I want us to do a folding motorized treadmill for people who walk and run at home but need the floor back afterwards. Plan on 30,000 a year. It has to take users up to 136 kg (300 lb), running as well as standing, reach at least 14 km/h, and climb under power to at least 9 percent. Give them a running surface of at least 420 x 1,150 mm that yields a little underfoot. It plugs into an ordinary 120 V, 15 A grounded household outlet.

In use it can be up to 2,050 mm long and 950 mm wide, not counting the cord. Put away, it shouldn't take more than 1 m of floor depth, and it has to stay up by itself. One adult does all of this alone, so neither lifting the deck nor tipping the machine to roll it away should take more than 50 lb (220 N) at the hands. Keep the whole thing under 95 kg. People will lean on the handrails, so count on 450 N down on either one. The belt must stop if the user gets carried off the back, and it must not run while the machine is stored. Users also want their pulse read from their hands, a breeze, and a pair of small hand weights within reach.

We have what any fitness equipment maker has: machining, sheet and tube work, welding, finishing lines, plastics and final assembly. Suppliers cover castings, forgings, extrusions, rubber, foam, wood products, textiles, electronics, motors and standard hardware.

---

**What the runner does to it**

A 136 kg user weighs 1,335 N standing. Running, I count on 2.5 times that, 3,340 N a stride, anywhere over the platform. That footfall sizes the deck, the incline drive and the stand's pivots. The other hard demands are the stored depth of 1 m and the 220 N at the hands.

**Lifting the front and folding about the same line**

The deck must tilt for grade and fold for storage. If it is hinged straight to the stand, the hinge can't rise and there is no incline. I could let the hinge slide up the uprights, but then two slides over 600 mm apart must stay in step under a runner who is never central. Instead I put a lift frame between stand and deck. It swings on the uprights, carries the fold hinge at its front, and its 40 x 40 x 2.5 mm cross tube keeps both sides together on plain pins.

The fold hinge stands 226 mm ahead of the lift pivot. Swinging the frame 36 degrees raises it 128 mm while the rear feet stay on the floor. The deck then stands at 5.8 degrees, which is 10.2 percent. One self-locking screw actuator does this. Its upper pin lies on the fold axis, so folding doesn't change its length. At the bottom its lever is 160 mm against the load's 226, a ratio of 1.41. With a footfall at the front edge of the platform, about 2,800 N reaches the hinge, plus some 350 N of deck: 3,150 x 1.41 = 4,440 N, and about 4,490 N a quarter of the way up. One rated 4,500 N would have only some 10 N in hand, and 10 kg more on the hinge would ask for about 4,630 N. So I buy one rated 6,000 N driving and 8,000 N holding, with 95 mm of stroke, of which 91 is used.

The stand goes beside the deck. Its 548 mm base tubes set ahead of the motor bay would make the machine over 2.3 m long. Beside it, the 60 mm uprights stand at 385 mm from the centreline and the whole is 1,848 x 866 mm.

**How far to fold, and where the nose goes**

Folded to 60 degrees, the deck would still take 1,190 mm of floor. At 74 degrees it takes about 860, so I latch it there. A hinge further back would make the deck lighter to lift, but the motor bay's nose swings down as the tail goes up. The hinge is 190 mm above the floor, and the bevelled nose reaches 173 mm from it. Move the hinge back 30 mm and that becomes 201 mm: the nose hits the floor. So the hinge stays, with the drive motor only 17 mm behind it, where its 6 kg hardly count. I estimate 183 N at the tail, so I leave out a gas spring. But nothing slows the deck's fall once the pin is drawn: it needs a damper that acts only on the way down, still to be sized.

A spring-loaded 13 mm pin on the left upright catches a plate on the deck with 12 mm of overlap and is drawn back 16 mm. If someone tips the machine by the raised deck, at the full 95 kg the pin sees about 500 N at 35 mm from its collar: 500 x 35 / 216 mm³ = 81 MPa. Two M4 bolts, right through the upright, hold the latch housing. They must be 100 mm long, which the standard range of pan head screws doesn't reach, so I have them headed to order, 60,000 a year.

**Deck and cushioning**

The side tubes are 25 x 50 x 2.5 mm in S355, with a section modulus of 3,955 mm³. They span 1,513 mm from feet to hinge. A standing user at mid span gives 668 N x 1,513 / 4 / 3,955 = 64 MPa. A footfall there gives 160 MPa when both tubes share it evenly; the platform spreads it over several supports. A 25 x 40 x 2 tube would see about 265 MPa every stride, so I accept the deeper one.

The platform is 18 mm MDF with a waxed 1 mm phenolic facing for the belt to slide on. It rests on two rigid spacers at the rear and on six rubbers: two bolted isolators at the front, two pegged into the board, and two 72 mm tall cushions at the middle cross tube. The pegs are there so that the side tubes have no hole where they bend most. Heavier sections are tempting, but a 25 mm board and 4 mm side tubes together add almost 9 kg and leave hardly anything of the mass limit.

**Drive from a 15 A outlet**

Sliding friction of 0.2 under 1,335 N at 14 km/h takes about 1,040 W. I limit the input to 1,400 W: at a power factor of 0.8 that is 14.6 A. A 5,000 rpm DC motor on the 45 mm roller directly would be three times too fast, so a ribbed belt steps it down from 32 to 88 mm. That gives 5,000 x 32/88 x π x 0.045 m, or 15.4 km/h. A sprung idler presses on the belt's slack run. The drive roller sits 10 mm to the left to make room for its pulley beside the 466 mm walking belt. Two bolts through the rear axle tension and steer that belt.

A steel bulkhead parts the mains side of the bay from the actuator's slot, and walls in hood and pan keep fingers from the belt drive. A tilt switch locks both motors out beyond about 41 degrees of fold. A key on a cord to the user's waistband cuts the drive when it is pulled. The console carries a fan behind a grille and a trough for two dumbbells; four stainless contacts on the crossbar pick up the pulse.

**Making 30,000 a year**

Stand, lift frame and deck frame are sawn and drilled tube with blanked plates, welded in jigs and powder coated. Welded frames vary, so the right-hand pivots locate and the left ones float by 2 mm or more. The volume pays for compound dies for the plates and moulds for the covers, rails, feet and console. Those want even walls near 3 mm, draft, and side cores only where a hole needs one. Rollers are tube with turned bearing seats. Rubbers are pressed, dumbbells sand cast. Motor, actuator, belts, bearings, fan, switches, electronic components and screws are bought.

Assembly starts with the welded frames. Rollers get their bearings, and the endless walking belt is slipped over platform and rollers before these are bolted down. Controller, motor, motor belt and idler follow, then actuator, pan, rails and feet. Legs and wheels go on the stand; the lift frame is pinned to it, and the deck to the lift frame. Hood, handrails, console, latch and key come last.

**Check against the brief**

- 136 kg standing: met, 64 MPa, or 128 if all of it is on one side tube, against 355.
- 136 kg running: **missed** as yet; carried, but not for an unlimited life. I estimate up to 140 MPa a stride at the weld by the middle cushions, and the side tubes' holes for the front platform bolts are also highly stressed. At 140 MPa a class 71 weld lasts about 2,000,000 x (71/140)³ = 260,000 strides, under 30 hours of running. The side tubes must be strengthened at both places, within the 10 kg in hand and the 220 N for lifting the deck, then fatigue tested. The lift arms' welds aren't shown to last either: their stress has to be worked out for a footfall to one side, with the actuator 85 mm off the middle.
- Speed: met at the motor's rated speed, 15.4 km/h. Under the heaviest runner, 14 km/h needs 1,040 / 1,400 = 74% of the input at the belt; the losses have to be worked out and the speed is to be tested.
- Outlet: not sure yet, 14.6 A by calculation; the power factor is to be tested. Below 0.78 the input limit must come down.
- Running surface: met, 466 x 1,265 mm over the platform. It yields too: even without the rubbers, the side tubes sag 668 x 1,513³ / (48 x 210,000 x 98,900) = 2.3 mm under a standing user.
- Incline: met for the grade, 10.2 percent. The actuator has about 1,500 N in hand over the worst footfall I count on, enough for the weight of stronger side tubes too. Climbing under the heaviest runner is to be tested.
- Size in use: met, 1,848 x 866 mm with the deck low and about 1,900 mm long at full incline, where the rear feet have slid back. Stored depth: met, about 860 mm.
- Mass: 85 kg without the damper, the stronger side tubes and the swing-up foot, to be weighed again with them. That is heavy for one person to handle; the deep side tubes are part of that. The manual must call for two people wherever it has to be carried.
- Lifting the deck: 183 N estimated with the present side tubes, to be tested with the stronger ones.
- Tipping onto the wheels: met by calculation, 192 N by the handrails. With the wheels 124 mm further back, on longer legs, it would take about 295 N; where they are, the weight acts 35% closer to them. At the full 95 kg that leaves 295 x 95/85 x 0.65 = 214 N, so near the limit that the pull is to be tested. Stored, the weight acts about 227 mm ahead of the wheels and 620 mm up, so the machine goes over at some 20 degrees. Leaning 450 N on the ends of both handrails gives 900 x 0.17 = 153 N m against 834 x 0.227 = 189 N m. But at the raised end of the deck about 114 N pulls it over, so the manual says to hang nothing there and to keep children off. A warning isn't enough, so this stays open: the stand needs a foot behind the wheels that swings up only for rolling, not in the model yet. How steadily it stands is to be tested too.
- Handrails: met. 450 N at the very end gives 450 x 270 / 1,331 mm³ = 91 MPa in the 32 x 2 mm tube, against 235.
- Stop when carried off: the key does it; stopping distance to be tested.
- No running when stored: met at the latched angle. Below about 41 degrees of fold the switch doesn't act.
- Staying up: met at rest by the pin. Tipping the machine by its deck loads the latch housing's bolts most. The pin pries the housing off over its outer edge, with 500 x 57 / 20 / 2 = 713 N a bolt, against the 2,700 N that an M4 bolt of class 4.8 bears. Screws tapped into the upright's 2 mm wall could tear out and drop the deck on whoever holds it, so the bolts go through to lock nuts on the far side. The latch still needs a pull test.

The end of the deep side tube also shows a little under each foot rail's heel. I leave it.

The model that follows doesn't have the damper, the stronger side tubes or the swing-up foot yet. Next:

1. Settle damper, side tubes and lift arms, and pull test the latch; release waits for all four.
2. Settle the swing-up foot and test how the stored machine tips and stands; only the stand's release waits for that.

design.py (build123d, millimetres) builds the pieces and their assembly, and ends with product, the parts list, where each made piece names the folder of its shop programs. Its other words: bodies: what moves as one, the first standing still; joins: how the copies of a body hold; joints: a tree, each at 0 in the pose drawn; stops: copies that meet at the end of a range; loops: pins that close a linkage; couples: gears, screws, belts and cables; springs: their two ends; cables: drawn only; order: each copy with the way it comes from, and how far; show: about six seconds of the product at work; in_place: wound, tied or threaded where it sits; carries: the load of its use; yearly: how many are made in a year; spec: the ratings, loads, sizes and flows of such a product. Part 1 of 4:

FILE: design.py
"""Folding motorized treadmill: a welded stand, a lift frame, a folding deck and a console."""
from functools import cache
from math import acos, asin, atan2, cos, degrees, hypot, radians, sin, tan

from build123d import *


WALL = 3                                    # mouldings
PLATE, BRACKET, SHEET, THIN, FOIL = 4.76, 3.04, 1.9, 1.52, 0.46   # stock sheet gauges
PILOT_29, PILOT_35, PILOT_42, PILOT_48 = 2.3, 2.7, 3.3, 3.8      # for tapping screws
RIVET_NUT = {3: (5, 9), 4: (6, 10), 5: (7, 12)}       # hole and length
SHOULDER_SCREW = {12: (10, 10, 16.4, 18, 9), 10: (40, 8, 13.25, 16, 7)}      # ISO 7379: shoulder's length, thread and its length, head and its height
SHOULDER, JACK_PIN = SHOULDER_SCREW[12][0], SHOULDER_SCREW[10][0]
TAPPED = True
SIDES = (1, -1)
RIGHT, LEFT, FRONT, REAR, UP, DOWN = (1, 0, 0), (-1, 0, 0), (0, 1, 0), (0, -1, 0), (0, 0, 1), (0, 0, -1)
ON = (Align.CENTER, Align.CENTER, Align.MIN)
UNDER = (Align.CENTER, Align.CENTER, Align.MAX)

# Stand. A tube is (width, height, wall, length) or (diameter, wall, length); a hole is (mouth, way, diameter, depth, tapped).
POST_X, BASE_Y, PAD_H, BASE = 385, 1282, 14, 55
BASE_TUBE, LEG_TUBE, TIE_TUBE = (BASE, BASE, 2, 548), (50, 50, 2, 126), (50, 25, 2, 2 * POST_X - BASE)
JACK_TIE = (50, 30, 4, TIE_TUBE[3])                           # the rear tie, which carries the incline motor; the lift frame clears it at the end of the stroke
BASE_Z, BASE_TOP = PAD_H + BASE / 2, PAD_H + BASE
TIES_Y, TIE_Z = (1420, 1737), 31
LEG_Y, LEG_BOLT_Y, LEG_SCREW_Y, END_SCREW_Y, PADS_Y = 1236, 1300, 1246, 1803, (1335, 1745)
WHEEL_Y, WHEEL_D, WHEEL_W = 1200, 50, 22                      # so far forward that the handrails tip the machine with less than 220 N
LEG_CAP, END_CAP = (1176, 1280), (1775, 1836)
POST_Y, POST_D, LEAN, POST_TOP, COPE = 1356, 60, 4.7, 986, 2 * BASE_TUBE[2]
POST_TUBE = (POST_D, 2, (POST_TOP - BASE_TOP) / cos(radians(LEAN)))
SLEEVE_AT, SLEEVE_D, SLEEVE_L, SLEEVE_X = 96, 24, 30, 354     # threaded seat of the lift pivot
HARNESS_AT, BUSH_D, BUSH_GRIP = (150, 890), 22, 4.7           # holes that pass the harness with its plugs on
LATCH_AT, LATCH_OFF, LATCH_SCREWS, LATCH_PULL = 709, 56, ((0, 26), (0, -26)), 16
BARREL_D, BARREL_BORE, BARREL, PIN_D, PIN_NECK, PIN_TIP, COLLAR = 33, 25, (-38, 8), 13, 10, 43, (-2, 2)
COLLAR_D, PIN_NOSE, KNOB_D, KNOB_L, KNOB_THREAD, KNOB_WASHER = BARREL_BORE - 0.6, 5, 36, 19, 12, 1.6
LATCH_SPRING = 18, 1.2, COLLAR[0] - BARREL[0] - WALL            # outside, wire, fitted length
LATCH_SADDLE = 4.5, 12, 2                                     # bore, outside, thickness on the upright's crown
SOCKET_TUBE, SOCKET_Y = (38, 2.5, 165), 1300
HAND_Z = POST_TOP + BRACKET + SOCKET_TUBE[0] / 2
HAND_Y, HAND_TUBE, GRIP_TUBE, HAND_SCREWS_Y = 1030, (32, 2, 370), (44, 6.4, 268), (1338, 1372)
HAND_SINK = 8                                                 # sinks the rivet nut's head, so that the handrail slides into its socket
BAR_D, BAR_WALL, BAR_R, BAR_HALF, BAR_TILT, BAR_APEX = 38, 2, 1250, 16.8, 42, (0, 1420, 1057)
CONTACT_L, CONTACT_ARC, CONTACT_LAND, CONTACT_R, CONTACTS = 44, 60, 1.5, 19.1, (-11, -8.8, 8.8, 11)
POST = Pos(0, POST_Y, BASE_TOP) * Rot(-LEAN, 0, 0)

# Deck, in its own frame; at the lowest incline it rises by TILT.
TILT, FOOT_Y = 1.1, 32
DECK = Pos(0, 3, -(FOOT_Y + 3) * sin(radians(TILT))) * Rot(TILT, 0, 0)
FRAME_X, FRAME_Y, FRAME_Z, FRAME_TUBE = 278.5, 10, 100, (25, 50, 2.5, 1715)
FRAME_OUT, FRAME_LOW, FRAME_TOP = FRAME_X + FRAME_TUBE[0] / 2, FRAME_Z - FRAME_TUBE[1] / 2, FRAME_Z + FRAME_TUBE[1] / 2
CUSHION_X, CUSHION_Y, CUSHION_D, CAP_X, CAP_D = 319, 927, 54, 309, 84
CROSS_TUBE, CROSS_Y = (40, 20, 2, 572), (200, CUSHION_Y, 1705)
JACK_BEAM, JACK_BEAM_Y = (60, CROSS_TUBE[1], 3, CROSS_TUBE[3]), 1445
CROSS_COPE = 10                                               # the frame tubes lie so deep in the ends of the cross tubes and the jack beam
CROSS_TOP = FRAME_LOW + CROSS_COPE
CROSS_LOW = CROSS_TOP - CROSS_TUBE[1]
AXLE_D, BEARING_D, BEARING_W, BEARING_SEAT = 17, 40, 12, 39.98      # 6203 ball bearing in an N7 seat
ROLLER_TUBE, ROLLERS_Y, ROLLER_SHIFT, AXLE_L = (45, 3, 496), (52, 1397), -10, 578
AXLE_LEAD = 0.4                                               # leads bearing and retainer onto the front axle
ROLLER_Z = FRAME_TOP + AXLE_D / 2
RING_SEAT = ROLLER_TUBE[2] / 2 - BEARING_W - 1
PLATFORM, PLATFORM_Y, PLATFORM_SINK = (656, 18, 1265), 80, 18
PLATFORM_BOLTS_Y = 150, 1240                                  # on spacers at the rear and on isolators at the front
ISOLATOR_D, PEG_Y, PEG_HOLE = 25, 540, 9                      # the middle isolators are pegged in the platform, so that the frame tubes have no hole where they bend most
FACING = (472, 1, PLATFORM[2])                                # waxed phenolic laminate, on which the belt slides
BOARD_TOP = ROLLER_Z + ROLLER_TUBE[0] / 2 - FACING[1]
BOARD_LOW = BOARD_TOP - PLATFORM[1]
BATTEN = (20, PLATFORM[1], 520)                               # keeps fingers out of the belt's loop at the drive roller
BELT_W, BELT_T, TENSION_X, TENSION_HOLE = 466, 1.6, 257, 14
GUIDE_X, GUIDE_SCREWS, PAN_SCREW_X = 237, (18, 38), 170
RAIL_X, RAIL_Y, RAIL_TOP, SKIRT_Z, HEEL_Z = (240, 335), (-12, 1308), 166, 122, 87
GUARD_X, GUARD_Y, GUARD_TOP = (199, 248), 82, 174
TREAD_Y, TREAD_PITCH, TREADS, TREAD = 500, 19.3, 42, (76, 5, 1.5)
RAIL_SCREW_X, RAIL_SCREWS_Y = 285, (104, 460, 1278)
RAIL_RIBS_X, CAP_SCREWS = (256, 272, 298, 314), ((-24, -10), (-24, 10))
HEEL_Y, HEEL_POST, HEEL_GAP, HEEL_RIB_Z = 20, (16, 12, 1.7), 1, 143           # a hollow post carries the rail's heel on the frame tube, behind the rear axle's travel
FOOT_X, FOOT_H, FOOT_SOLE, FOOT_HEAD, FOOT_SCREWS_Y = 256, 105, (82, 90), (96, 114), (54, 98)
TRAY_SCREWS = ((-57, -40), (-57, 40))
BAY = Pos(0, 1300, 133)                                       # origin of hood and pan, on their seam
BAY_X, BAY_FRONT, HOOD_LEAN, HOOD_LIP = 333, 450, 9, 27
HOOD_TOP, HOOD_MIDDLE = ((20, 54), (245, 95), (440, 98)), ((115, 48), (255, 85), (440, 86))
HOOD_RIB_Y, HOOD_RIB_PITCH, HOOD_RIBS, HOOD_SCREW_Z = 255, 14.5, 12, 17
HOOD_ARCH = 5                                                 # so far behind the drive roller's axis, the arches clear the pulley's hub
PAN_DEPTH, PAN_REAR = BAY.position.Z - CROSS_LOW + WALL, 38
PAN_TAPER, PAN_SCREWS_Y = 2.5, (JACK_BEAM_Y, CROSS_Y[-1])
CHIN = Plane((0, 429, -PAN_DEPTH), x_dir=RIGHT, z_dir=(0, 36, -22))
SWITCH_X, SWITCH_Z, GROMMET_AT, GROMMET_D, CLAMP_AT, PAN_BUSH_AT = -225, -19, (368, -21), 14, (238, 340), (238, 290)
CORD_D, CORE_D = 9.2, 3.5                                     # SJT cord with three cores of 14 AWG
STAY_X, STAY_Y = 330, 1417                                    # the hood's side screws
GUARD_AT, ARM_SLOT, ARM_SLOT_END = 48, 26, 332
DRIVE_GUARD_X, DRIVE_GUARD_GAP, DRIVE_GUARD_NOTCH = -288.5, 6, 11       # the hood's wall over the left frame tube; the reed switch's cable passes under it
VENT, VENT_PITCH, VENTS, VENT_Z = (68, 4), (76, 7.5), (7, 7), 44        # air leaves by the hood's front wall
BULKHEAD_X, BULKHEAD_BUSH, BULKHEAD_BUSH_D = 35, (1719, 140), 30        # parts the live side of the bay from the incline motor's slot

# Belt drive
# The belt has 6 ribs of J section; they and the grooves of the motor's pulley are drawn smooth
DRIVE_X, DRIVE_W, DRIVE_T, RIB_PITCH, PULLEY_D, PULLEY_W, MAGNET_R = -253.5, 14, 3, 2.34, 88, 17, 32
MOTOR_Y, MOTOR_D, MOTOR_X, MOTOR_PULLEY_D, MOTOR_BOLTS_X = 1573, 86, (-205, 5), 32, (-170, -40)
MOTOR_SLIDE = -6, 3                                           # its slots take up the belt's tolerance of -10 to +5
MOTOR_SEAT = CROSS_TOP + BRACKET
MOTOR_Z = MOTOR_SEAT + 52
IDLER, IDLER_D, IDLER_PIVOT, IDLER_X = (1505, 154.5), 40, (1455, 180), -265
IDLER_WASHER_T, SPRING_Y, SPRING_HOLES = 4.8, 1545, (-45.5, 25.5)       # arm and washer leave 0.44 of the shoulder free
IDLER_POST_X = IDLER_X - 1.5 * PLATE - IDLER_WASHER_T
HOOKS = [Vector(x, SPRING_Y, IDLER_PIVOT[1] + z) for x, z in ((IDLER_POST_X, SPRING_HOLES[0] + 0.7), (IDLER_X - PLATE / 2, SPRING_HOLES[1] - 0.7))]
IDLER_SPRING = 12, 1.6, round((HOOKS[1] - HOOKS[0]).length, 1)
REED, EARTH, BOND = (-275, 1364), ((28, 1598), (28, 1550)), (230, TIES_Y[0], TIE_Z + JACK_TIE[1] / 2)
CORD_EARTH = (-276, 1652)                                     # on the left frame tube, beside the grommet: the earth core is too short to reach the flywheel
WIRE_TIES, WIRE_TIE_HOLE, WIRE_TIE_EYE = ((-283, 1432, 0), (-274, 1575, 0), (-275, 1694, -90)), 5, 4      # x, y, turn; they keep the reed switch's cable off the lift arm and the flywheel

# Circuit boards
PCB, BOARD_R, BOARD_HOLE, STANDOFF = 1.6, 2, 3.2, 12
CONTROLLER, CONTROLLER_AT = (290, 86), (-113, 1666)
CONTROLLER_HOLES = [(-140, 38), (-140, -38), (-41, 38), (-10, -38), (15, -14), (99, -26), (138, 38), (138, -38)]
SINK_X, SINK_H, SINK_Y, SINK_BASE, SINK_LIFT, FIN, FIN_PITCH, FINS = -31, 78, (35, 71), 6.5, 3, 2, 9, 17      # upright fins, between the pan's inlet and the hood's vents
SINK_END, SINK_FOOT_Y, SINK_BOLTS_Z, SINK_STUDS = 5, 57, (30, 75), (12, 6)      # a bracket at each thick end fin stands on two studs of the motor plate
SINK_ENDS = {1: SINK_X + (FINS - 1) * FIN_PITCH + SINK_END, -1: SINK_X + FIN - SINK_END}
SINK_HOLES, SINK_TAP = [(x, SINK_Y[0] + SINK_BASE / 2) for x in (15, 87)], 8
POWER_Y, POWER_Z, POWER_T, LEG_HOLE = 32, 19.6, 5, 1.5        # legs, screw, thickness and holes of TO-247 and GBJ packages
POWER_PARTS = {"Power transistor": (100.5, 16, (-5.45, 0, 5.45)), "Freewheel diode": (73.5, 16, (-5.45, 5.45)),
               "Bridge rectifier": (-7.5, 30, (12.5, 5, -2.5, -12.5))}      # middle, width, legs
TILT_AT, TILT_LEAN, TILT_SLEEVE = (-2, -36), 50, (7.5, 1.1, 16)       # the ball switch points 41 degrees above level on the lowered deck and 33 under it on the folded one
TILT_CAN, TILT_LEADS, TILT_HOLE = (5.2, 4.5, 16), (1.27, -1.27), 0.9      # SW-520D: the can's diameter and its two ends along the sleeve; its leads; their holes
CHOKE, CHOKE_AT, CHOKE_FOOT, CHOKE_HOLES = (76, 50, 64), (-110, 1486), 1.5, (-45, 45)
CONTROLLER_PLUGS = {"mains": (-70, 22), "choke": (19, 22), "motor": (83, 0), "incline": (-103, 14), "grade": (80, -38), "harness": (96, -38), "reed": (-36, -38)}
DISPLAY_PLUGS = {"harness": (-22, -20), "key": (0, -20), "pulse": (31, -20), "fan": (-4, 20), "left keys": (53, 0), "right keys": (-53, 0)}

# Incline and fold
# The pivots run in flanged bushes. Washers locate the right side; the left floats 2 mm or more, for the tolerance of the welded frames.
PIVOT, LUG_X = (1590, 160), 281
LIFT_BUSH, PIVOT_BUSH, BUSH_L, FLANGE = (12.1, 14, 20), (16.1, 18, 24), 6, 1      # bore, outside, flange
LIFT_WASHER_T, PIVOT_WASHERS_T, PIVOT_SPACER = 1.8, (7, 2.5), (10.2, 16, 32)
LIFT_TUBE_AT, LIFT_PLATE_X = (1308, 73), SLEEVE_X - (SHOULDER - BUSH_L) / 2 - FLANGE - PLATE / 2      # 6 under the frame tubes, which sag 3 under the heaviest runner
LIFT_TUBE = (40, 40, 2.5, 2 * LIFT_PLATE_X - PLATE)
JACK_X, JACK_L, JACK_LEAN, JACK_EYE, JACK_GAP, JACK_GEAR = 85, 200, 39, 29, 29.8, 62
LIFT, FOLD, FOLD_STOP = 36, 74, 75.3                          # the latch plate can be raised 14 mm past the pin
HINGE = (DECK * Pos(0, *PIVOT)).position
LIFT_AXIS = (POST * Pos(0, 0, SLEEVE_AT)).position
LIFT_ARM_X, ARM_ROOT = FRAME_OUT + ARM_SLOT / 2, Vector(0, LIFT_TUBE_AT[0] + LIFT_TUBE[0] / 2, LIFT_TUBE_AT[1])
ARM_REACH, ARM_RISE = (HINGE - ARM_ROOT).length, degrees(atan2(HINGE.Z - ARM_ROOT.Z, HINGE.Y - ARM_ROOT.Y))
ARM_TUBE = (20, 35, 2.5, round(ARM_REACH) + 20)
JACK = Pos(JACK_X, HINGE.Y, HINGE.Z) * Rot(-JACK_LEAN, 0, 0)
JACK_FOOT = (JACK * Pos(0, 0, -JACK_L)).position
LATCH = Pos(-POST_X, 0, 0) * POST * Pos(0, -LATCH_OFF, LATCH_AT)
CATCH = Vector(0, *PIVOT) + (LATCH.position - HINGE).rotate(Axis.X, FOLD - TILT)    # where the pin meets the folded deck

# Console, about its own origin; FACE lies on its 45 degree face.
CONSOLE = Pos(0, 1500, 1000)
FACE_Z = 92
FACE = Plane((0, 0, FACE_Z), x_dir=RIGHT, z_dir=(0, -1, 1))
CHEEK = [(-215, 358, 412, 34, 26, 26), (-165, 347, 418, 45, 16, 30), (-120, 346, 420, 53, 10, 30), (-70, 346, 420, 66, 10, 30),
         (-10, 357, 417, 96, 12, 28), (45, 352, 405, 145, 12, 27), (90, 338, 391, 190, 12, 27), (135, 315, 375, 235, 12, 27),
         (172, 296, 355, 270, 12, 27), (195, 285, 342, 282, 12, 27), (215, 277, 331, 275, 12, 27)]    # y, inner x, outer x, top, two radii
CHEEK_ENDS, RIM_Z, RIM_KNEE, RIM_RISE, BAND_Z, BAND_LEAN = (-209, 212), -16, -38, 0.56, 32, 0.4
TRAY, TRAY_Z = [(173, 86, 6), (321, 86, 6), (270, 172, 6), (173, 181, 6)], 132
DUMBBELL_AT, DUMBBELL_L, DUMBBELL_D, DUMBBELL_GRIP, DUMBBELL_END = (182, 271), 154, 43, 33, 28
GRILLE, GRILLE_S, GRILLE_DEEP, LOUVRES, GRILLE_SCREWS = (316, 94), 170, 10, 17, ((-125, -30), (125, -30))
FAN, FAN_T, FAN_HOLES, FAN_S = 80, 25, 71.5, 166              # 80 mm fan
LENS_X, LENS_S, TAB_X, TAB_S, PANEL_X = 166, (75, 115), 71, 42, (336, 326)
DISPLAY, DISPLAY_S, DISPLAY_HOLES, DISPLAY_DEEP = (122, 54), 77, (112, 44), 10
KEYPAD, KEYPAD_X = (90, 22), 245
KEY_Z, KEY_POCKET, KEY_D, KEY_SLOT, KEY_BLADE = 71, (52, 36), 28, (20, 9), (14, 3, 12)
KEY_TIP, KEY_EYE = (6, 1.6), 7.5                              # a short wedge, which comes out under a slanting pull too
KEY_WALL = Plane((0, -1.5, KEY_Z), x_dir=RIGHT, z_dir=(0, -1, BAND_LEAN))
ARM_X, BEAM_TUBE_AT, BEAM_SCREWS_X = 352, (130, 106), (-265, -200, 200, 265)
BEAM_TUBE = (20, 20, 1.5, 2 * ARM_X)
CLIP_AT = (23, 1402, 900)


def down(y, d, z, depth):
    return (0, y, z), DOWN, d, depth


def up(y, d, z, depth=4):
    return (0, y, z), UP, d, depth


# Holes of the tubes, which lie along y from their own origin
BASE_HOLES = [down(LEG_BOLT_Y - BASE_Y, 9, BASE / 2, BASE), down(END_SCREW_Y - BASE_Y, PILOT_42, BASE / 2, 4),
              *[up(y - BASE_Y, PILOT_48, -BASE / 2) for y in PADS_Y]]
TIE_HOLES = [down(JACK_TIE[3] / 2 + BOND[0], RIVET_NUT[4][0], JACK_TIE[1] / 2, 5)]
LEG_HOLES = [down(LEG_BOLT_Y - LEG_Y, 9, 25, 50), up(LEG_SCREW_Y - LEG_Y, PILOT_42, -25), up(PADS_Y[0] - LEG_Y, PILOT_48, -25)]
FRAME_H = FRAME_TUBE[1]
FRAME_HOLES = [*[down(y - FRAME_Y, 9, FRAME_H / 2, FRAME_H) for y in PLATFORM_BOLTS_Y], down(ROLLERS_Y[1] - FRAME_Y, 9, FRAME_H / 2, FRAME_H),
               *[up(y - FRAME_Y, RIVET_NUT[5][0], -FRAME_H / 2) for y in FOOT_SCREWS_Y],
               *[((x + FRAME_X, y - FRAME_Y, FRAME_H / 2), DOWN, d, 4)
                 for (x, y, *_), d in ((REED, RIVET_NUT[3][0]), (CORD_EARTH, RIVET_NUT[4][0]), *[(p, WIRE_TIE_HOLE) for p in WIRE_TIES])]]
COPES = [(0, CROSS_TUBE[3] / 2 + s * FRAME_X, FRAME_Z - CROSS_TOP + CROSS_TUBE[1] / 2) for s in SIDES]      # where the frame tubes' axes cross a cross tube
CROSS_HOLES = [*[down(CROSS_TUBE[3] / 2 + s * (GUIDE_X - x), PILOT_42, 10, 4) for x in GUIDE_SCREWS for s in SIDES],
               *[up(CROSS_TUBE[3] / 2 + s * PAN_SCREW_X, PILOT_42, -10) for s in SIDES]]
JACK_BEAM_HOLES = [(*up(JACK_BEAM[3] / 2 + s * PAN_SCREW_X, 4, -10), TAPPED) for s in SIDES]
ARM_HOLES = [((-ARM_TUBE[0] / 2, ARM_REACH, 0), RIGHT, PIVOT_BUSH[1], ARM_TUBE[0])]
BEAM_HOLES = [down(ARM_X + x, 4.5, 10, 20) for x in BEAM_SCREWS_X]
SOCKET_HOLES = [up(HAND_SCREWS_Y[0] - SOCKET_Y, 4.5, -19, 38), up(HAND_SCREWS_Y[1] - SOCKET_Y, 5.5, -19, 5)]
HAND_HOLES = [up(HAND_SCREWS_Y[0] - HAND_Y, 4.5, -16, 32), up(HAND_SCREWS_Y[1] - HAND_Y, RIVET_NUT[5][0], -16, 5)]
POST_HOLES = {s: [((-s * POST_D / 2, 0, SLEEVE_AT), (s, 0, 0), SLEEVE_D, 10)] for s in SIDES}
POST_HOLES[1] += [((0, POST_D / 2, z), REAR, BUSH_D, 6) for z in HARNESS_AT]
POST_HOLES[-1] += [((x, -POST_D / 2, LATCH_AT + z), FRONT, 4.5, POST_D) for x, z in LATCH_SCREWS]
FRONT_AXLE_HOLES = [down(AXLE_L / 2 + s * FRAME_X, 8.4, AXLE_D / 2, AXLE_D) for s in SIDES]
REAR_AXLE_HOLES = [(*down(AXLE_L / 2 + s * TENSION_X, 8, AXLE_D / 2, AXLE_D), TAPPED) for s in SIDES]
SLEEVE_HOLES = [((0, 0, 0), FRONT, 10, SLEEVE_L, TAPPED)]
PLATFORM_BOLTS = [((s * FRAME_X, y - PLATFORM_Y, 0), DOWN, 9, PLATFORM[1]) for y in PLATFORM_BOLTS_Y for s in SIDES]
PLATFORM_HOLES = [*[((s * RAIL_SCREW_X, y - PLATFORM_Y, 0), DOWN, 3, PLATFORM[1]) for y in RAIL_SCREWS_Y for s in SIDES],
                  *[((s * FRAME_X, PEG_Y - PLATFORM_Y, 0), DOWN, PEG_HOLE, PLATFORM[1]) for s in SIDES]]
CONTACT_PLACES = [Pos(0, -BAR_R, 0) * Rot(0, 0, a) * Pos(0, BAR_R, 0) * Rot(-BAR_TILT, 0, 0) for a in CONTACTS]

BAR_HOLES = [(tuple((p * Pos(0, 0, BAR_D / 2)).position), tuple(-Plane(p).z_dir), 5, 5) for p in CONTACT_PLACES]
BAR = Pos(*BAR_APEX) * Rot(BAR_TILT, 0, 0)
BAR_SEAT = (CONSOLE.inverse() * BAR * Pos(0, BAR_R * (cos(asin((ARM_X + BRACKET / 2) / BAR_R)) - 1), 0)).position

# Stampings: (thickness, corners as x, y, radius, holes as x, y, diameter)
LUG_U, LUG_V = TIES_Y[0] + JACK_TIE[0] / 2 - JACK_FOOT.Y, TIE_Z + JACK_TIE[1] / 2 - JACK_FOOT.Z
SEAT_V, NOTCH = CROSS_TOP - PIVOT[1], 20.15
LIFT_PLATE = PLATE, [(-81, -110, 4), (-32, -110, 14), (22, -70, 20), (22, 22, 20), (-16, 22, 20), (-51, -44, 12), (-81, -50, 4)], [(0, 0, LIFT_BUSH[1])]
PIVOT_LUG = PLATE, [(-26, FRAME_TOP - PIVOT[1], 2.5), (44, FRAME_TOP - PIVOT[1], 2.5), (20, 20, 18), (-20, 20, 18)], [(0, 0, 10.2)]
JACK_LUG = PLATE, [(LUG_U, -17, 2.5), (17, -17, 16), (17, 24, 16), (-55, 24, 8), (-55, LUG_V, 2.5), (LUG_U, LUG_V, 7.5)], [(0, 0, 10.3)]
JACK_ARCH = PLATE, [(-160, SEAT_V, 2.5), (-130, SEAT_V, 2.5), (-90, -4, 30), (-28, -4, 10), (-12, -16, 10), (78, -14, 30), (100, SEAT_V, 2.5),
                    (130, SEAT_V, 2.5), (105, 24, 40), (-112, 26, 40)], [(0, 0, 10.3)]

REAR_PLATE = PLATE, [(-12, 13, 8), (-12, -14, 8), (6, -57, 4), (36, -57, 4), (36, -5, 8), (14, 13, 8)], [(0, 0, 9)]      # it shuts the frame tube's end
IDLER_POST = PLATE, [(-16, -55, 2.5), (102, -55, 2.5), (102, -38, 2.5), (76, -38, 5), (68, -45.5, 5), (26, -45.5, 10), (16, 16, 14), (-16, 16, 14)], [
    (0, 0, 10.2), (SPRING_Y - IDLER_PIVOT[0], SPRING_HOLES[0], 5)]
IDLER_ARM = PLATE, [(-15, -11, 12), (46, -46, 12), (66, -40, 12), (68, 18, 6), (100, 18, 4), (100, 35, 6), (66, 35, 15), (-15, 14, 14)], [
    (0, 0, 12.2), (IDLER[0] - IDLER_PIVOT[0], IDLER[1] - IDLER_PIVOT[1], 8.2), (SPRING_Y - IDLER_PIVOT[0], SPRING_HOLES[1], 5)]
LATCH_PLATE_L = 70                                            # it still lies on the pin with the incline half up
LATCH_PLATE = PLATE, [(0, 4, 2.5), (45, 4, 8), (63, -16, 2.5), (63, LATCH_PLATE_L, 5), (0, LATCH_PLATE_L, 2.5)], []
CUSHION_PLATE = PLATE, [(-82, -78, 12), (35, -28, 28), (35, 28, 28), (-82, 78, 12)], [(0, 0, 16.4), *[(*p, 4, TAPPED) for p in TRAY_SCREWS]]
POST_CAP = BRACKET, [(ARM_X - POST_X - 1, -33, 3), (31, -33, 30), (31, 33, 30), (ARM_X - POST_X - 1, 33, 3)], []
ARM_FOOT = POST_TOP + BRACKET - CONSOLE.position.Z
CONSOLE_ARM = BRACKET, [(-147, ARM_FOOT, 3), (-42, ARM_FOOT, 3), (-28, 10, 20), (144, 92, 4), (144, 120, 4), (112, 120, 10), (-60, 38, 40),
                        (BAR_SEAT.Y + NOTCH, 34, 4), (BAR_SEAT.Y + NOTCH, BAR_SEAT.Z - NOTCH, 20), (BAR_SEAT.Y - NOTCH, BAR_SEAT.Z - NOTCH, 20),
                        (BAR_SEAT.Y - NOTCH, 28, 3), (-147, 28, 3)], []
CONTROLLER_POSTS = [(CONTROLLER_AT[0] + x, CONTROLLER_AT[1] + y) for x, y in CONTROLLER_HOLES]
CHOKE_POSTS = [(CHOKE_AT[0] + x, CHOKE_AT[1]) for x in CHOKE_HOLES]
SINK_POSTS = [(CONTROLLER_AT[0] + x + s * SINK_STUDS[0], CONTROLLER_AT[1] + SINK_FOOT_Y + t * SINK_STUDS[1]) for s, x in SINK_ENDS.items() for t in SIDES]
SINK_EARS = [(CONTROLLER_AT[0] + x + s * SINK_STUDS[0] + u, v, 3) for s, x in SINK_ENDS.items() for u, v in ((12, 141), (12, 163), (-12, 163), (-12, 141))]
MOTOR_PLATE = BRACKET, [(-200, -125, 6), (BULKHEAD_X, -125, 6), (BULKHEAD_X, 141, 2), *SINK_EARS, (-263, 141, 6), (-263, 45, 6), (-200, 45, 6)], [
    *[(x, y - MOTOR_Y, 4) for x, y in SINK_POSTS], *[(x, y - MOTOR_Y, 4.2) for x, y in CONTROLLER_POSTS], *[(x, y - MOTOR_Y, 4.5) for x, y in (*EARTH, *CHOKE_POSTS)]]
MOTOR_SLOTS = [(9, *[(x, y) for y in MOTOR_SLIDE]) for x in MOTOR_BOLTS_X]
BULKHEAD = THIN, [(1430, CROSS_TOP, 2), (1477, CROSS_TOP, 2), (1477, CROSS_LOW + 2, 2), (1683, CROSS_LOW + 2, 2), (1683, CROSS_TOP, 2), (1737, CROSS_TOP, 2), (1745, 100, 5),
                  (1745, 133, 5), (1732, 211, 14), (1650, 217, 200), (1560, 211, 200), (1490, 197, 200), (1430, 178, 5)], [(*BULKHEAD_BUSH, BULKHEAD_BUSH_D)]
# Bent brackets: (width, foot, leg, bend angle, holes in the foot, holes in the leg); a hole is (from the corner, diameter, off the middle)
GUIDE = 30, 48, 35, 90, [(x + SHEET, 4.5, 0) for x in GUIDE_SCREWS], []
HOOD_CLIP = 16, 45, 36, 90 + HOOD_LEAN, [], [((BAY.position.Z + HOOD_SCREW_Z - FRAME_TOP) / cos(radians(HOOD_LEAN)), PILOT_42, 0)]
HOOD_STAY = 16, STAY_X - FRAME_X + 7, 36, 92, [], [(BAY.position.Z + HOOD_SCREW_Z - FRAME_TOP, PILOT_42, 0)]
SINK_BRACKET = 24, 20, 82, 90, [(SINK_STUDS[0], 4.8, s * SINK_STUDS[1]) for s in SIDES], [(z, 3.6, 0) for z in SINK_BOLTS_Z]
BEND_R = 2


# ---- Features that many pieces share

def outline(corners):
    """A face through corners (u, v) or (u, v, radius)."""
    with BuildSketch() as face:
        Polygon(*[c[:2] for c in corners], align=None)
        for u, v, *radius in corners:
            if radius:
                fillet(face.vertices().sort_by_distance((u, v, 0))[0], radius[0])
    return face.sketch


def prism(plane, corners, length, taper=0, grow=0):
    """An outline, grown all round by grow, extruded from the plane."""
    with BuildPart() as part:
        with BuildSketch(plane):
            add(outline(corners))
            if grow:
                offset(amount=grow, kind=Kind.INTERSECTION)
        extrude(amount=length)
        if taper:
            draft(part.faces().filter_by(lambda f: abs(f.normal_at().dot(plane.z_dir)) < 0.1), plane, taper if length > 0 else -taper)
    return part.part


def across(corners, half=500):
    """A side view (y, z), extruded to both sides."""
    return prism(Plane.YZ.offset(-half), corners, 2 * half)


def rect(u0, u1, v0, v1, *radius):
    return [(u0, v0, *radius), (u1, v0, *radius), (u1, v1, *radius), (u0, v1, *radius)]


def both(half):
    """A symmetric outline from its right half."""
    return [*half, *[(-u, *rest) for u, *rest in reversed(half) if u]]


def turned(corners):
    """A half section (radius, z), revolved about z."""
    with BuildPart() as part:
        with BuildSketch(Plane.XZ):
            add(outline(corners))
        revolve(axis=Axis.Z)
    return part.part


def boss(d, length, hole, deep):
    """A drafted screw boss that stands on its free end."""
    return turned([(hole / 2, 0), (d / 2, 0), (d / 2 + length / 60, length), (0, length), (0, deep), (hole / 2, deep)])


def aim(point, way):
    """A place whose z points along way."""
    return Plane(point, z_dir=way).location


def drill(holes):
    for mouth, way, d, depth, *_ in holes:
        with Locations(aim(mouth, way)):
            Cylinder(d / 2, depth, align=ON, mode=Mode.SUBTRACT)


def box_tube(size, holes=()):
    width, height, wall, length = size
    with BuildPart() as part:
        with BuildSketch(Plane.XZ):
            RectangleRounded(width, height, 2 * wall)
            RectangleRounded(width - 2 * wall, height - 2 * wall, wall, mode=Mode.SUBTRACT)
        extrude(amount=-length)
        drill(holes)
    return part.part


def round_tube(size, holes=()):
    d, wall, length = size
    with BuildPart() as part:
        with BuildSketch(Plane.XZ):
            Circle(d / 2)
            if wall:
                Circle(d / 2 - wall, mode=Mode.SUBTRACT)
        extrude(amount=-length)
        drill(holes)
    return part.part


def stamping(thickness, corners, holes):
    with BuildPart() as part:
        with BuildSketch():
            add(outline(corners))
            for x, y, d, *_ in holes:
                with Locations((x, y)):
                    Circle(d / 2, mode=Mode.SUBTRACT)
        extrude(amount=thickness)
    return part.part


def bracket(width, foot, leg, angle, foot_holes, leg_holes):
    """A foot along -x and a leg bent up from it; sizes run from the outer corner."""
    way = Vector(cos(radians(angle)), 0, sin(radians(angle)))
    inward = way.rotate(Axis.Y, -90)
    tip, inner_tip = way * leg, way * leg + inward * SHEET
    with BuildPart() as part:
        add(prism(Plane.XZ.offset(-width / 2), [(-foot, 0), (0, 0, BEND_R + SHEET), (tip.X, tip.Z), (inner_tip.X, inner_tip.Z),
                                                (-SHEET * tan(radians(angle / 2)), SHEET, BEND_R), (-foot, SHEET)], width))
        drill([((-at, y, 0), UP, d, SHEET) for at, d, y in foot_holes] + [(way * at + Vector(0, y), inward, d, SHEET) for at, d, y in leg_holes])
    return part.part


# ---- Stand

def make_base_tube(): return box_tube(BASE_TUBE, BASE_HOLES)
def make_base_tie(): return box_tube(TIE_TUBE)
def make_jack_tie(): return box_tube(JACK_TIE, TIE_HOLES)
def make_leg(): return box_tube(LEG_TUBE, LEG_HOLES)
def make_post_cap(): return stamping(*POST_CAP)
def make_console_arm(): return stamping(*CONSOLE_ARM)
def make_console_beam(): return box_tube(BEAM_TUBE, BEAM_HOLES)
def make_jack_lug(): return stamping(*JACK_LUG)
def make_socket(): return round_tube(SOCKET_TUBE, SOCKET_HOLES)
def make_grip(): return round_tube(GRIP_TUBE)
def make_pivot_sleeve(): return round_tube((SLEEVE_D, 0, SLEEVE_L), SLEEVE_HOLES)


def make_handrail():
    mouth, _, d, depth = HAND_HOLES[1]
    with BuildPart() as part:
        add(round_tube(HAND_TUBE, HAND_HOLES))
        with Locations(aim(mouth, DOWN)):
            CounterSinkHole(d / 2, HAND_SINK / 2, depth, counter_sink_angle=90)
    return part.part


def make_upright(side):
    """Its foot is coped over the base tube's corners, so that the seam closes all round."""
    d, wall, length = POST_TUBE
    level = Plane.XY.rotated((LEAN, 0, 0))
    with BuildPart() as part:
        with BuildSketch(Plane.XY.offset(-d)):
            Circle(d / 2)
            Circle(d / 2 - wall, mode=Mode.SUBTRACT)
        extrude(amount=length + 2 * d)
        split(bisect_by=level.offset(-COPE))
        add(prism(Plane.XZ.rotated((LEAN, 0, 0)).offset(-d), rect(-BASE / 2, BASE / 2, -BASE, 0, COPE), 2 * d), mode=Mode.SUBTRACT)
        split(bisect_by=Plane((0, 0, length), z_dir=level.z_dir), keep=Keep.BOTTOM)
        drill(POST_HOLES[side])
    return part.part


def make_crossbar():
    with BuildPart() as part:
        with BuildSketch(Plane.YZ.rotated((0, 0, -BAR_HALF))):
            with Locations((BAR_R, 0)):
                Circle(BAR_D / 2)
                Circle(BAR_D / 2 - BAR_WALL, mode=Mode.SUBTRACT)
        revolve(axis=Axis.Z, revolution_arc=2 * BAR_HALF)
        add(part.part.moved(Pos(0, -BAR_R, 0)), mode=Mode.REPLACE)
        drill(BAR_HOLES)
    return part.part


def make_pulse_contact():
    with BuildPart() as part:
        with BuildSketch(Plane.XZ.rotated((-CONTACT_ARC / 2, 0, 0))):
            with Locations((0, CONTACT_R + FOIL / 2)):
                Rectangle(CONTACT_L, FOIL)
        revolve(axis=Axis.X, revolution_arc=CONTACT_ARC)
        for edge in part.faces().filter_by(GeomType.PLANE).sort_by(SortBy.AREA)[-2:]:
            extrude(edge, CONTACT_LAND)
    return part.part


def make_handrail_cap():
    rim, plug = GRIP_TUBE[0] / 2, HAND_TUBE[0] / 2 - HAND_TUBE[1] + 0.35
    return turned([(0, 4), (rim, 4, 2.5), (rim, 0), (plug, 0), (plug - 0.11, -11), (plug - 0.8, -14), (plug - 2.2, -14), (plug - 2.6, 1), (0, 1)])


def make_pad():
    return turned([(2.6, PAD_H), (15, PAD_H), (14, 0, 2), (6.5, 0), (6, PAD_H - 6), (2.6, PAD_H - 6)])


def make_wheel():
    r, half = WHEEL_D / 2, WHEEL_W / 2
    side = [(4.3, half), (7, half), (7.2, 1.3), (r - 3.1, 1.3), (r - 2.9, half), (r - 0.3, half, 1.5)]
    return turned([(4.15, 0), *side, (r, 0), *[(u, -v, *rest) for u, v, *rest in reversed(side)]])


def cap_body(size, length, inset):
    """A drafted sleeve along z, its mouth at z = 0, for a square tube of that size."""
    half = size / 2 + 0.8 + WALL - inset
    return prism(Plane.XY, rect(-half, half, -half, half, 7 - inset), length - inset, 0.6)


def make_end_cap():
    length = END_CAP[1] - END_CAP[0]
    with BuildPart() as part:
        add(cap_body(BASE, length, 0))
        fillet(part.edges().group_by(Axis.Z)[-1], 4)
        add(cap_body(BASE, length, WALL), mode=Mode.SUBTRACT)
        drill(END_CAP_HOLES)
    return part.part


END_CAP_HOLES = [((0, -BASE / 2 - 5, END_SCREW_Y - END_CAP[0]), FRONT, 4.5, 6)]
WHEEL_AT = (0, WHEEL_D / 2 - BASE_Z, LEG_CAP[1] - WHEEL_Y)
LEG_CAP_HOLES = [((0, -30, LEG_CAP[1] - LEG_SCREW_Y), FRONT, 4.5, 6), ((-30, *WHEEL_AT[1:]), RIGHT, 7.92, 48)]


def leg_cap_body(inset):
    """The sleeve, less the well in which the wheel runs."""
    length, half, floor = LEG_CAP[1] - LEG_CAP[0], WHEEL_W / 2 + 0.6 + inset, WHEEL_AT[2] - WHEEL_D / 2 - 3 - inset
    with BuildPart() as part:
        add(cap_body(LEG_TUBE[0], length, inset))
        add(across([(-40, length + 1), (-40, length - 14 - inset), (40, length + 1 - inset)]), mode=Mode.SUBTRACT)
        add(prism(Plane.XY.offset(floor), rect(-half, half, -45, 14 + inset), length, -0.6), mode=Mode.SUBTRACT)
    return part.part


def make_leg_cap():
    with BuildPart() as part:
        add(leg_cap_body(0))
        add(leg_cap_body(WALL), mode=Mode.SUBTRACT)
        drill(LEG_CAP_HOLES)
    return part.part


# ---- Latch

def latch_box(inset):
    return prism(Plane.XZ, rect(-20 + inset, 7 - inset, -36 + inset, 36 - inset, 5 - inset), 20 - LATCH_OFF, 1 if not inset else -0.5)


def make_latch_housing():
    r, (start, end) = BARREL_D / 2, BARREL
    with BuildPart() as part:
        add(latch_box(0))
        add(latch_box(3.4), mode=Mode.SUBTRACT)
        add(prism(Plane.XZ, rect(-20, 7, -36, 36, 5), WALL, 2))
        for x, z in LATCH_SCREWS:
            add(prism(Plane.XZ, rect(x - 5, x + 6, z - 5, z + 5, 2), 23 - LATCH_OFF, 1))
        with Locations(aim((start, 0, 0), RIGHT)):
            Cylinder(r, end - start, align=ON)
            add(latch_bore(), mode=Mode.SUBTRACT)
        with Locations((0, LATCH_OFF, 0)):
            Cylinder(POST_D / 2, 100, mode=Mode.SUBTRACT)
        with Locations(*[aim((x, -WALL, z), FRONT) for x, z in LATCH_SCREWS]):
            Cone(2.25, 2.65, LATCH_OFF - 17, align=ON, mode=Mode.SUBTRACT)
    return part.part


def make_latch_saddle():
    """A washer that is hollowed to lie on the upright; its origin is on the upright's axis."""
    bore, outside, thickness = LATCH_SADDLE
    with BuildPart() as part:
        with Locations(aim((0, POST_D / 2 - 1, 0), FRONT)):
            add(make_ring(bore, outside, thickness + 1))
        Cylinder(POST_D / 2, outside + 2, mode=Mode.SUBTRACT)
    return part.part


def latch_bore():
    length = BARREL[1] - BARREL[0]
    return turned([(0, 0), (PIN_NECK / 2 + 0.15, 0), (PIN_NECK / 2 + 0.15, WALL), (BARREL_BORE / 2 - 0.25, WALL), (BARREL_BORE / 2 + 0.3, length), (0, length)])


PIN_STOP = BARREL[0] + WALL + LATCH_PULL
PIN = [(0, BARREL[0] - KNOB_THREAD), (3.3, BARREL[0] - KNOB_THREAD), (4, BARREL[0] - KNOB_THREAD + 0.7), (4, BARREL[0]), (PIN_NECK / 2, BARREL[0]),
       (PIN_NECK / 2, PIN_STOP), (PIN_D / 2, PIN_STOP), (PIN_D / 2, COLLAR[0]), (COLLAR_D / 2, COLLAR[0]), (COLLAR_D / 2, COLLAR[1]),
       (PIN_D / 2, COLLAR[1]), (PIN_D / 2, PIN_TIP, PIN_NOSE), (0, PIN_TIP)]       # M8 for the knob


def make_latch_pin(): return turned(PIN)


def make_latch_knob():
    r, deep = KNOB_D / 2, KNOB_L - WALL
    return turned([(8.5, 0), (8.8, deep), (r - 3.4, deep), (r - 3, 0), (r, 0), (r - 0.3, KNOB_L, 4), (0, KNOB_L),
                   (0, deep), (4.2, deep), (4.3, KNOB_THREAD), (4.46, KNOB_THREAD), (4.57, 0)])


def make_latch_spring():
    outer, wire, length = LATCH_SPRING
    return make_ring(outer - 2 * wire, outer, length)


def make_idler_spring():
    outer, wire, length = IDLER_SPRING
    r = (outer - wire) / 2
    with BuildPart() as part:
        add(turned(rect(r - wire / 2, outer / 2, 1.7 * r, length - 1.7 * r)))
        with Locations((0, 0, r), (0, 0, length - r)):
            Torus(r, wire / 2 - 0.05, rotation=(90, 0, 0))
        Cylinder(outer, length, align=ON, mode=Mode.INTERSECT)
    return part.part


# ---- Lift frame and deck frame

def coped_tube(size, holes):
    """A tube whose ends are notched to the lower corners of the frame tubes."""
    with BuildPart() as part:
        add(box_tube(size, holes))
        with BuildSketch(Plane.YZ):
            with Locations(*[centre[1:] for centre in COPES]):
                RectangleRounded(*FRAME_TUBE[:2], 2 * FRAME_TUBE[2])
        extrude(amount=size[0], both=True, mode=Mode.SUBTRACT)
    return part.part


def make_lift_tube(): return box_tube(LIFT_TUBE)
def make_lift_plate(): return stamping(*LIFT_PLATE)
def make_frame_tube(): return box_tube(FRAME_TUBE, FRAME_HOLES)
def make_cross_tube(): return coped_tube(CROSS_TUBE, CROSS_HOLES)
def make_jack_beam(): return coped_tube(JACK_BEAM, JACK_BEAM_HOLES)
def make_pivot_lug(): return stamping(*PIVOT_LUG)
def make_jack_arch(): return stamping(*JACK_ARCH)

def make_rear_plate(): return stamping(*REAR_PLATE)
def make_latch_plate(): return stamping(*LATCH_PLATE)
def make_cushion_plate(): return stamping(*CUSHION_PLATE)
def make_bulkhead(): return stamping(*BULKHEAD)
def make_idler_post(): return stamping(*IDLER_POST)
def make_idler_arm(): return stamping(*IDLER_ARM)
def make_belt_guide(): return bracket(*GUIDE)
def make_hood_clip(): return bracket(*HOOD_CLIP)
def make_hood_stay(): return bracket(*HOOD_STAY)
def make_sink_bracket(): return bracket(*SINK_BRACKET)


def make_lift_arm():
    """A tube, mitred to stand on the lift tube's front face."""
    *section, length = ARM_TUBE
    with BuildPart() as part:
        add(box_tube((*section, length + 20)).moved(Pos(0, -20, 0)))
        split(bisect_by=Plane.XZ.rotated((-ARM_RISE, 0, 0)), keep=Keep.BOTTOM)
        drill(ARM_HOLES)
    return part.part

def make_motor_plate():
    with BuildPart() as part:
        add(stamping(*MOTOR_PLATE))
        with BuildSketch():
            for width, start, end in MOTOR_SLOTS:
                SlotArc(Edge.make_line(start, end), width)
        extrude(amount=BRACKET, mode=Mode.SUBTRACT)
    return part.part


# ---- Deck

def make_front_axle():
    with BuildPart() as part:
        add(round_tube((AXLE_D, 0, AXLE_L), FRONT_AXLE_HOLES))
        chamfer([e for end in part.faces().filter_by(Axis.Y) for e in end.edges()], AXLE_LEAD)
    return part.part


def make_rear_axle(): return round_tube((AXLE_D, 0, AXLE_L), REAR_AXLE_HOLES)
def make_isolator(): return turned(rect(4.25, ISOLATOR_D / 2, 0, BOARD_LOW - FRAME_TOP))


def make_middle_isolator():
    r, peg, height = ISOLATOR_D / 2, PEG_HOLE / 2 + 0.25, BOARD_LOW - FRAME_TOP
    return turned([(0, 0), (r, 0), (r, height), (peg, height), (peg, height + 10), (peg - 1, height + 12), (0, height + 12)])


def make_roller_tube():
    d, wall, length = ROLLER_TUBE
    end = [(d / 2 - 0.5, 0), (BEARING_SEAT / 2 + 0.5, 0), (BEARING_SEAT / 2, 0.5), (BEARING_SEAT / 2, BEARING_W + 1), (d / 2 - wall, BEARING_W + 1)]
    return turned([(d / 2, 0.5), *end, *[(r, length - z) for r, z in reversed(end)], (d / 2, length - 0.5)])


PULLEY_BORE, PULLEY_HUB = ROLLER_TUBE[0] - 0.1, (4 - PULLEY_W / 2, 17.5)


def make_pulley(bored=True):
    r, half, bore, (floor, mouth) = PULLEY_D / 2, PULLEY_W / 2, PULLEY_BORE / 2, PULLEY_HUB
    seat = [(bore, mouth), (bore, floor)] if bored else [(bore - 0.3, mouth), (bore - 0.6, floor)]
    grooves = [p for k in range(6) for z in [(k - 2.5) * RIB_PITCH] for p in ((r, z - 0.9), (r - 1.8, z - 0.25), (r - 1.8, z + 0.25), (r, z + 0.9))]
    with BuildPart() as part:
        add(turned([(r, -half), *grooves, (r, half), (r - 3.9, half), (r - 4.2, WALL + 1.4 - half), (bore + 3.5, WALL + 1.4 - half), (bore + 3.1, mouth),
                    *seat, (bore - 1.5, floor), (bore - 1.5, -half)]))
        drill([((-MAGNET_R, 0, -half), UP, 8.1, 3)])
    return part.part


def make_platform():
    width, thickness, length = PLATFORM
    with BuildPart() as part:
        Box(width, length, thickness, align=(Align.CENTER, Align.MIN, Align.MAX))
        with Locations(*[hole[0] for hole in PLATFORM_BOLTS]):
            CounterSinkHole(4.5, PLATFORM_SINK / 2, counter_sink_angle=90)
        drill(PLATFORM_HOLES)
    return part.part


def make_facing(): return prism(Plane.XZ, rect(-FACING[0] / 2, FACING[0] / 2, 0, FACING[1]), -FACING[2])
def make_batten(): return prism(Plane.XZ, rect(-BATTEN[0] / 2, BATTEN[0] / 2, -BATTEN[1] / 2, BATTEN[1] / 2), -BATTEN[2])


def make_cushion():
    r, height = CUSHION_D / 2, BOARD_LOW - CROSS_LOW
    return turned([(0, -6), (7, -6), (8, -4), (8, 0), (r, 0), (r - 1, height), (r - 15, height), (r - 16, 6, 4), (0, 6)])      # 70 Shore A


def tray_body(inset):
    """The cover under a cushion plate, less the wells of its screws."""
    with BuildPart() as part:
        add(prism(Plane.XY.offset(0), CUSHION_PLATE[1], -(19 - inset), 1, WALL + 0.4 - inset))
        with Locations(*[(*p, -20) for p in TRAY_SCREWS]):
            Cone(5.3 + inset, 5 + inset, 20 - PLATE - WALL + inset, align=ON, mode=Mode.SUBTRACT)
    return part.part


def make_cushion_tray():
    with BuildPart() as part:
        add(tray_body(0))
        add(tray_body(WALL), mode=Mode.SUBTRACT)
        drill([((*p, 0), DOWN, 4.5, 10) for p in TRAY_SCREWS])
    return part.part


def cap_relief():
    """Where the cushion cap's skirt gives way to the foot rail."""
    edge = RAIL_X[1] + 1 - CAP_X
    return prism(Plane.XZ.offset(-60), [(-60, 0), (edge, 0), (edge + 1, -60), (-60, -60)], 120)


def make_cushion_cap():
    r, low = CAP_D / 2, SKIRT_Z + 2 - RAIL_TOP - TREAD[2]
    with BuildPart() as part:
        add(turned([(0, 7), (r - 8, 7), (r - 7.5, 8), (r - 0.9, 8, 3), (r, low), (r - 2.5, low), (r - 3.4, 4.8), (0, 4.8)]))
        add(cap_relief(), mode=Mode.SUBTRACT)
        for rib in (8, 19, 32):                       # rings that stand on the treads, and screw bosses
            add(turned([(rib - 0.6, 0), (rib + 0.6, 0), (rib + 0.75, 5), (rib - 0.75, 5)]))
        with Locations(*[(*p, -TREAD[2]) for p in CAP_SCREWS]):
            add(boss(6.2, 7.5, PILOT_29, 7))
    return part.part


def foot_body(inset):
    """The right rear foot, less the wells of its screws."""
    with BuildPart() as part:
        for z, (width, length), shift in ((inset, FOOT_SOLE, 0), (FOOT_H, FOOT_HEAD, -9)):
            with BuildSketch(Plane.XY.offset(z)):
                with Locations((0, shift)):
                    RectangleRounded(width - 2 * inset, length - 2 * inset, 8 - inset)
        loft()
        fillet(part.edges().group_by(Axis.Z)[0], 4 - inset)
        with Locations(*FOOT_WELLS):
            Cone(7.3 + inset, 5.6 + inset, FRAME_LOW - WALL + inset, align=ON, mode=Mode.SUBTRACT)
    return part.part


FOOT_MID = FOOT_Y + FOOT_SOLE[1] / 2
FOOT_WELLS = [(FRAME_X - FOOT_X, y - FOOT_MID, 0) for y in FOOT_SCREWS_Y]


def foot_saddle():
    """The notch in which the frame tube lies."""
    half = FRAME_TUBE[0] / 2 + 0.3
    return Pos(FRAME_X - FOOT_X, 0, 0) * prism(Plane.XZ.offset(-120), both([(half, FRAME_LOW), (half + 1, FRAME_TOP)]), 240)


def sided(part, side):
    return part if side > 0 else mirror(part, Plane.YZ)


def make_foot(side):
    with BuildPart() as part:
        add(foot_body(0))
        add(foot_body(WALL), mode=Mode.SUBTRACT)
        add(foot_saddle(), mode=Mode.SUBTRACT)
        drill([((x, y, FRAME_LOW), DOWN, 5.5, WALL) for x, y, _ in FOOT_WELLS])
    return sided(part.part, side)


@cache
def rail_body(inset):
    """The right foot rail with its rounded heel and the guard over the roller's end."""
    base, rear = Plane.XY.offset(HEEL_Z - 7), RAIL_Y[0] + inset
    with BuildPart() as guard:
        add(prism(base, rect(GUARD_X[0] + inset, GUARD_X[1] + 1 - inset, rear, GUARD_Y + 1 - inset), GUARD_TOP - base.origin.Z - inset, 1))
        fillet(guard.edges().filter_by(Axis.X).group_by(Axis.Z)[-1].sort_by(Axis.Y)[0], 14 - inset)
    with BuildPart() as part:
        add(prism(base, [(RAIL_X[0] - 1.5 + inset, rear), (RAIL_X[1] + 0.7 - inset, rear, 55 - inset), (RAIL_X[1] + 0.7 - inset, RAIL_Y[1] + 1 - inset),
                         (RAIL_X[0] - 1.5 + inset, RAIL_Y[1] + 1 - inset)], RAIL_TOP - base.origin.Z - inset, 1))
        fillet([e for e in part.edges().group_by(Axis.Z)[-1] if e.center().X > RAIL_X[0] + 10 and e.center().Y < RAIL_Y[1] - 10], 12 - inset)
        add(guard.part)
        with Locations(*[(RAIL_SCREW_X, y, BOARD_TOP + WALL - inset) for y in RAIL_SCREWS_Y]):
            Cone(4.6 + inset, 5 + inset, 15, align=ON, mode=Mode.SUBTRACT)
    return part.part


@cache
def rail_parting(side):
    """All that lies under the foot rail's lower edges. The skirt is notched over the cushion, and on the left over the latch plate too, so that the platform can sink."""
    end = CUSHION_Y + 29 if side > 0 else CATCH.Y + LATCH_PLATE_L + 6
    with BuildPart() as part:
        add(prism(Plane.XZ.offset(100), [(150, 30), (400, 30), (400, SKIRT_Z), (RAIL_X[1] - 5, SKIRT_Z), (272, HEEL_Z, 40), (150, HEEL_Z)], -1500))
        add(prism(Plane.XY.offset(60), rect(150, PLATFORM[0] / 2 + 2.5, GUARD_Y - 15, 1400), BOARD_TOP - 60, 1))
        add(prism(Plane.XY.offset(60), rect(150, RAIL_X[0] - 1, RAIL_Y[0] + 4, GUARD_Y + 10), RAIL_TOP - 63, 1))
        add(prism(Plane.YZ.offset(300), [(CUSHION_Y - 29, 100), (end, 100), (end - 2, BOARD_LOW + 2), (CUSHION_Y - 27, BOARD_LOW + 2)], 100))
    return part.part


RAIL_HOLE = ((TENSION_X, RAIL_Y[0] - 1, ROLLER_Z), FRONT, TENSION_HOLE, 6)


def rail_ribs():
    """Ribs that stand on the platform and run on into the heel, where a cross rib ties them to the post."""
    (width, length, wall), top, first = HEEL_POST, RAIL_TOP - 2, RAIL_RIBS_X[0]
    foot, post = Plane((FRAME_X, HEEL_Y, FRAME_TOP + HEEL_GAP)), rect(-width / 2, width / 2, -length / 2, length / 2)
    with BuildPart() as part:
        add(across(both([(0.8, HEEL_RIB_Z), (1, top)])).moved(Pos(0, HEEL_Y, 0)))
        add(prism(Plane.XZ, [(first, top), (first, BOARD_TOP + 1), (FRAME_X - width / 2, HEEL_RIB_Z), (RAIL_X[1], HEEL_RIB_Z), (RAIL_X[1], top)], -2 * HEEL_Y), mode=Mode.INTERSECT)
        for x in RAIL_RIBS_X:
            add(prism(Plane.XZ.offset(-RAIL_Y[0]), [(x - 0.8, BOARD_TOP), (x + 0.8, BOARD_TOP), (x + 1, top), (x - 1, top)], RAIL_Y[0] - RAIL_Y[1] + 8))
        add(prism(foot, post, top - foot.origin.Z, -0.5))
        add(prism(foot, post, top - foot.origin.Z, 0.5, -wall), mode=Mode.SUBTRACT)
        add(rail_body(WALL / 2), mode=Mode.INTERSECT)
    return part.part


def make_foot_rail(side):
    with BuildPart() as part:
        add(rail_body(0))
        add(rail_body(WALL), mode=Mode.SUBTRACT)
        add(rail_parting(side), mode=Mode.SUBTRACT)
        with BuildSketch(Plane.XY.offset(RAIL_TOP)):
            with Locations(*[(RAIL_X[0] + 0.5 + TREAD[0] / 2, TREAD_Y + k * TREAD_PITCH) for k in range(TREADS)]):
                RectangleRounded(TREAD[0], TREAD[1], 2)
        extrude(amount=TREAD[2])
        add(rail_ribs())
        drill([RAIL_HOLE, *[((RAIL_SCREW_X, y, BOARD_TOP), UP, 4.5, WALL) for y in RAIL_SCREWS_Y],
               *[((RAIL_SCREW_X, y, RAIL_TOP), UP, 10, 2) for y in RAIL_SCREWS_Y], *[((CAP_X + x, CUSHION_Y + y, RAIL_TOP), DOWN, 3.2, WALL) for x, y in CAP_SCREWS]])
    return sided(part.part, side)
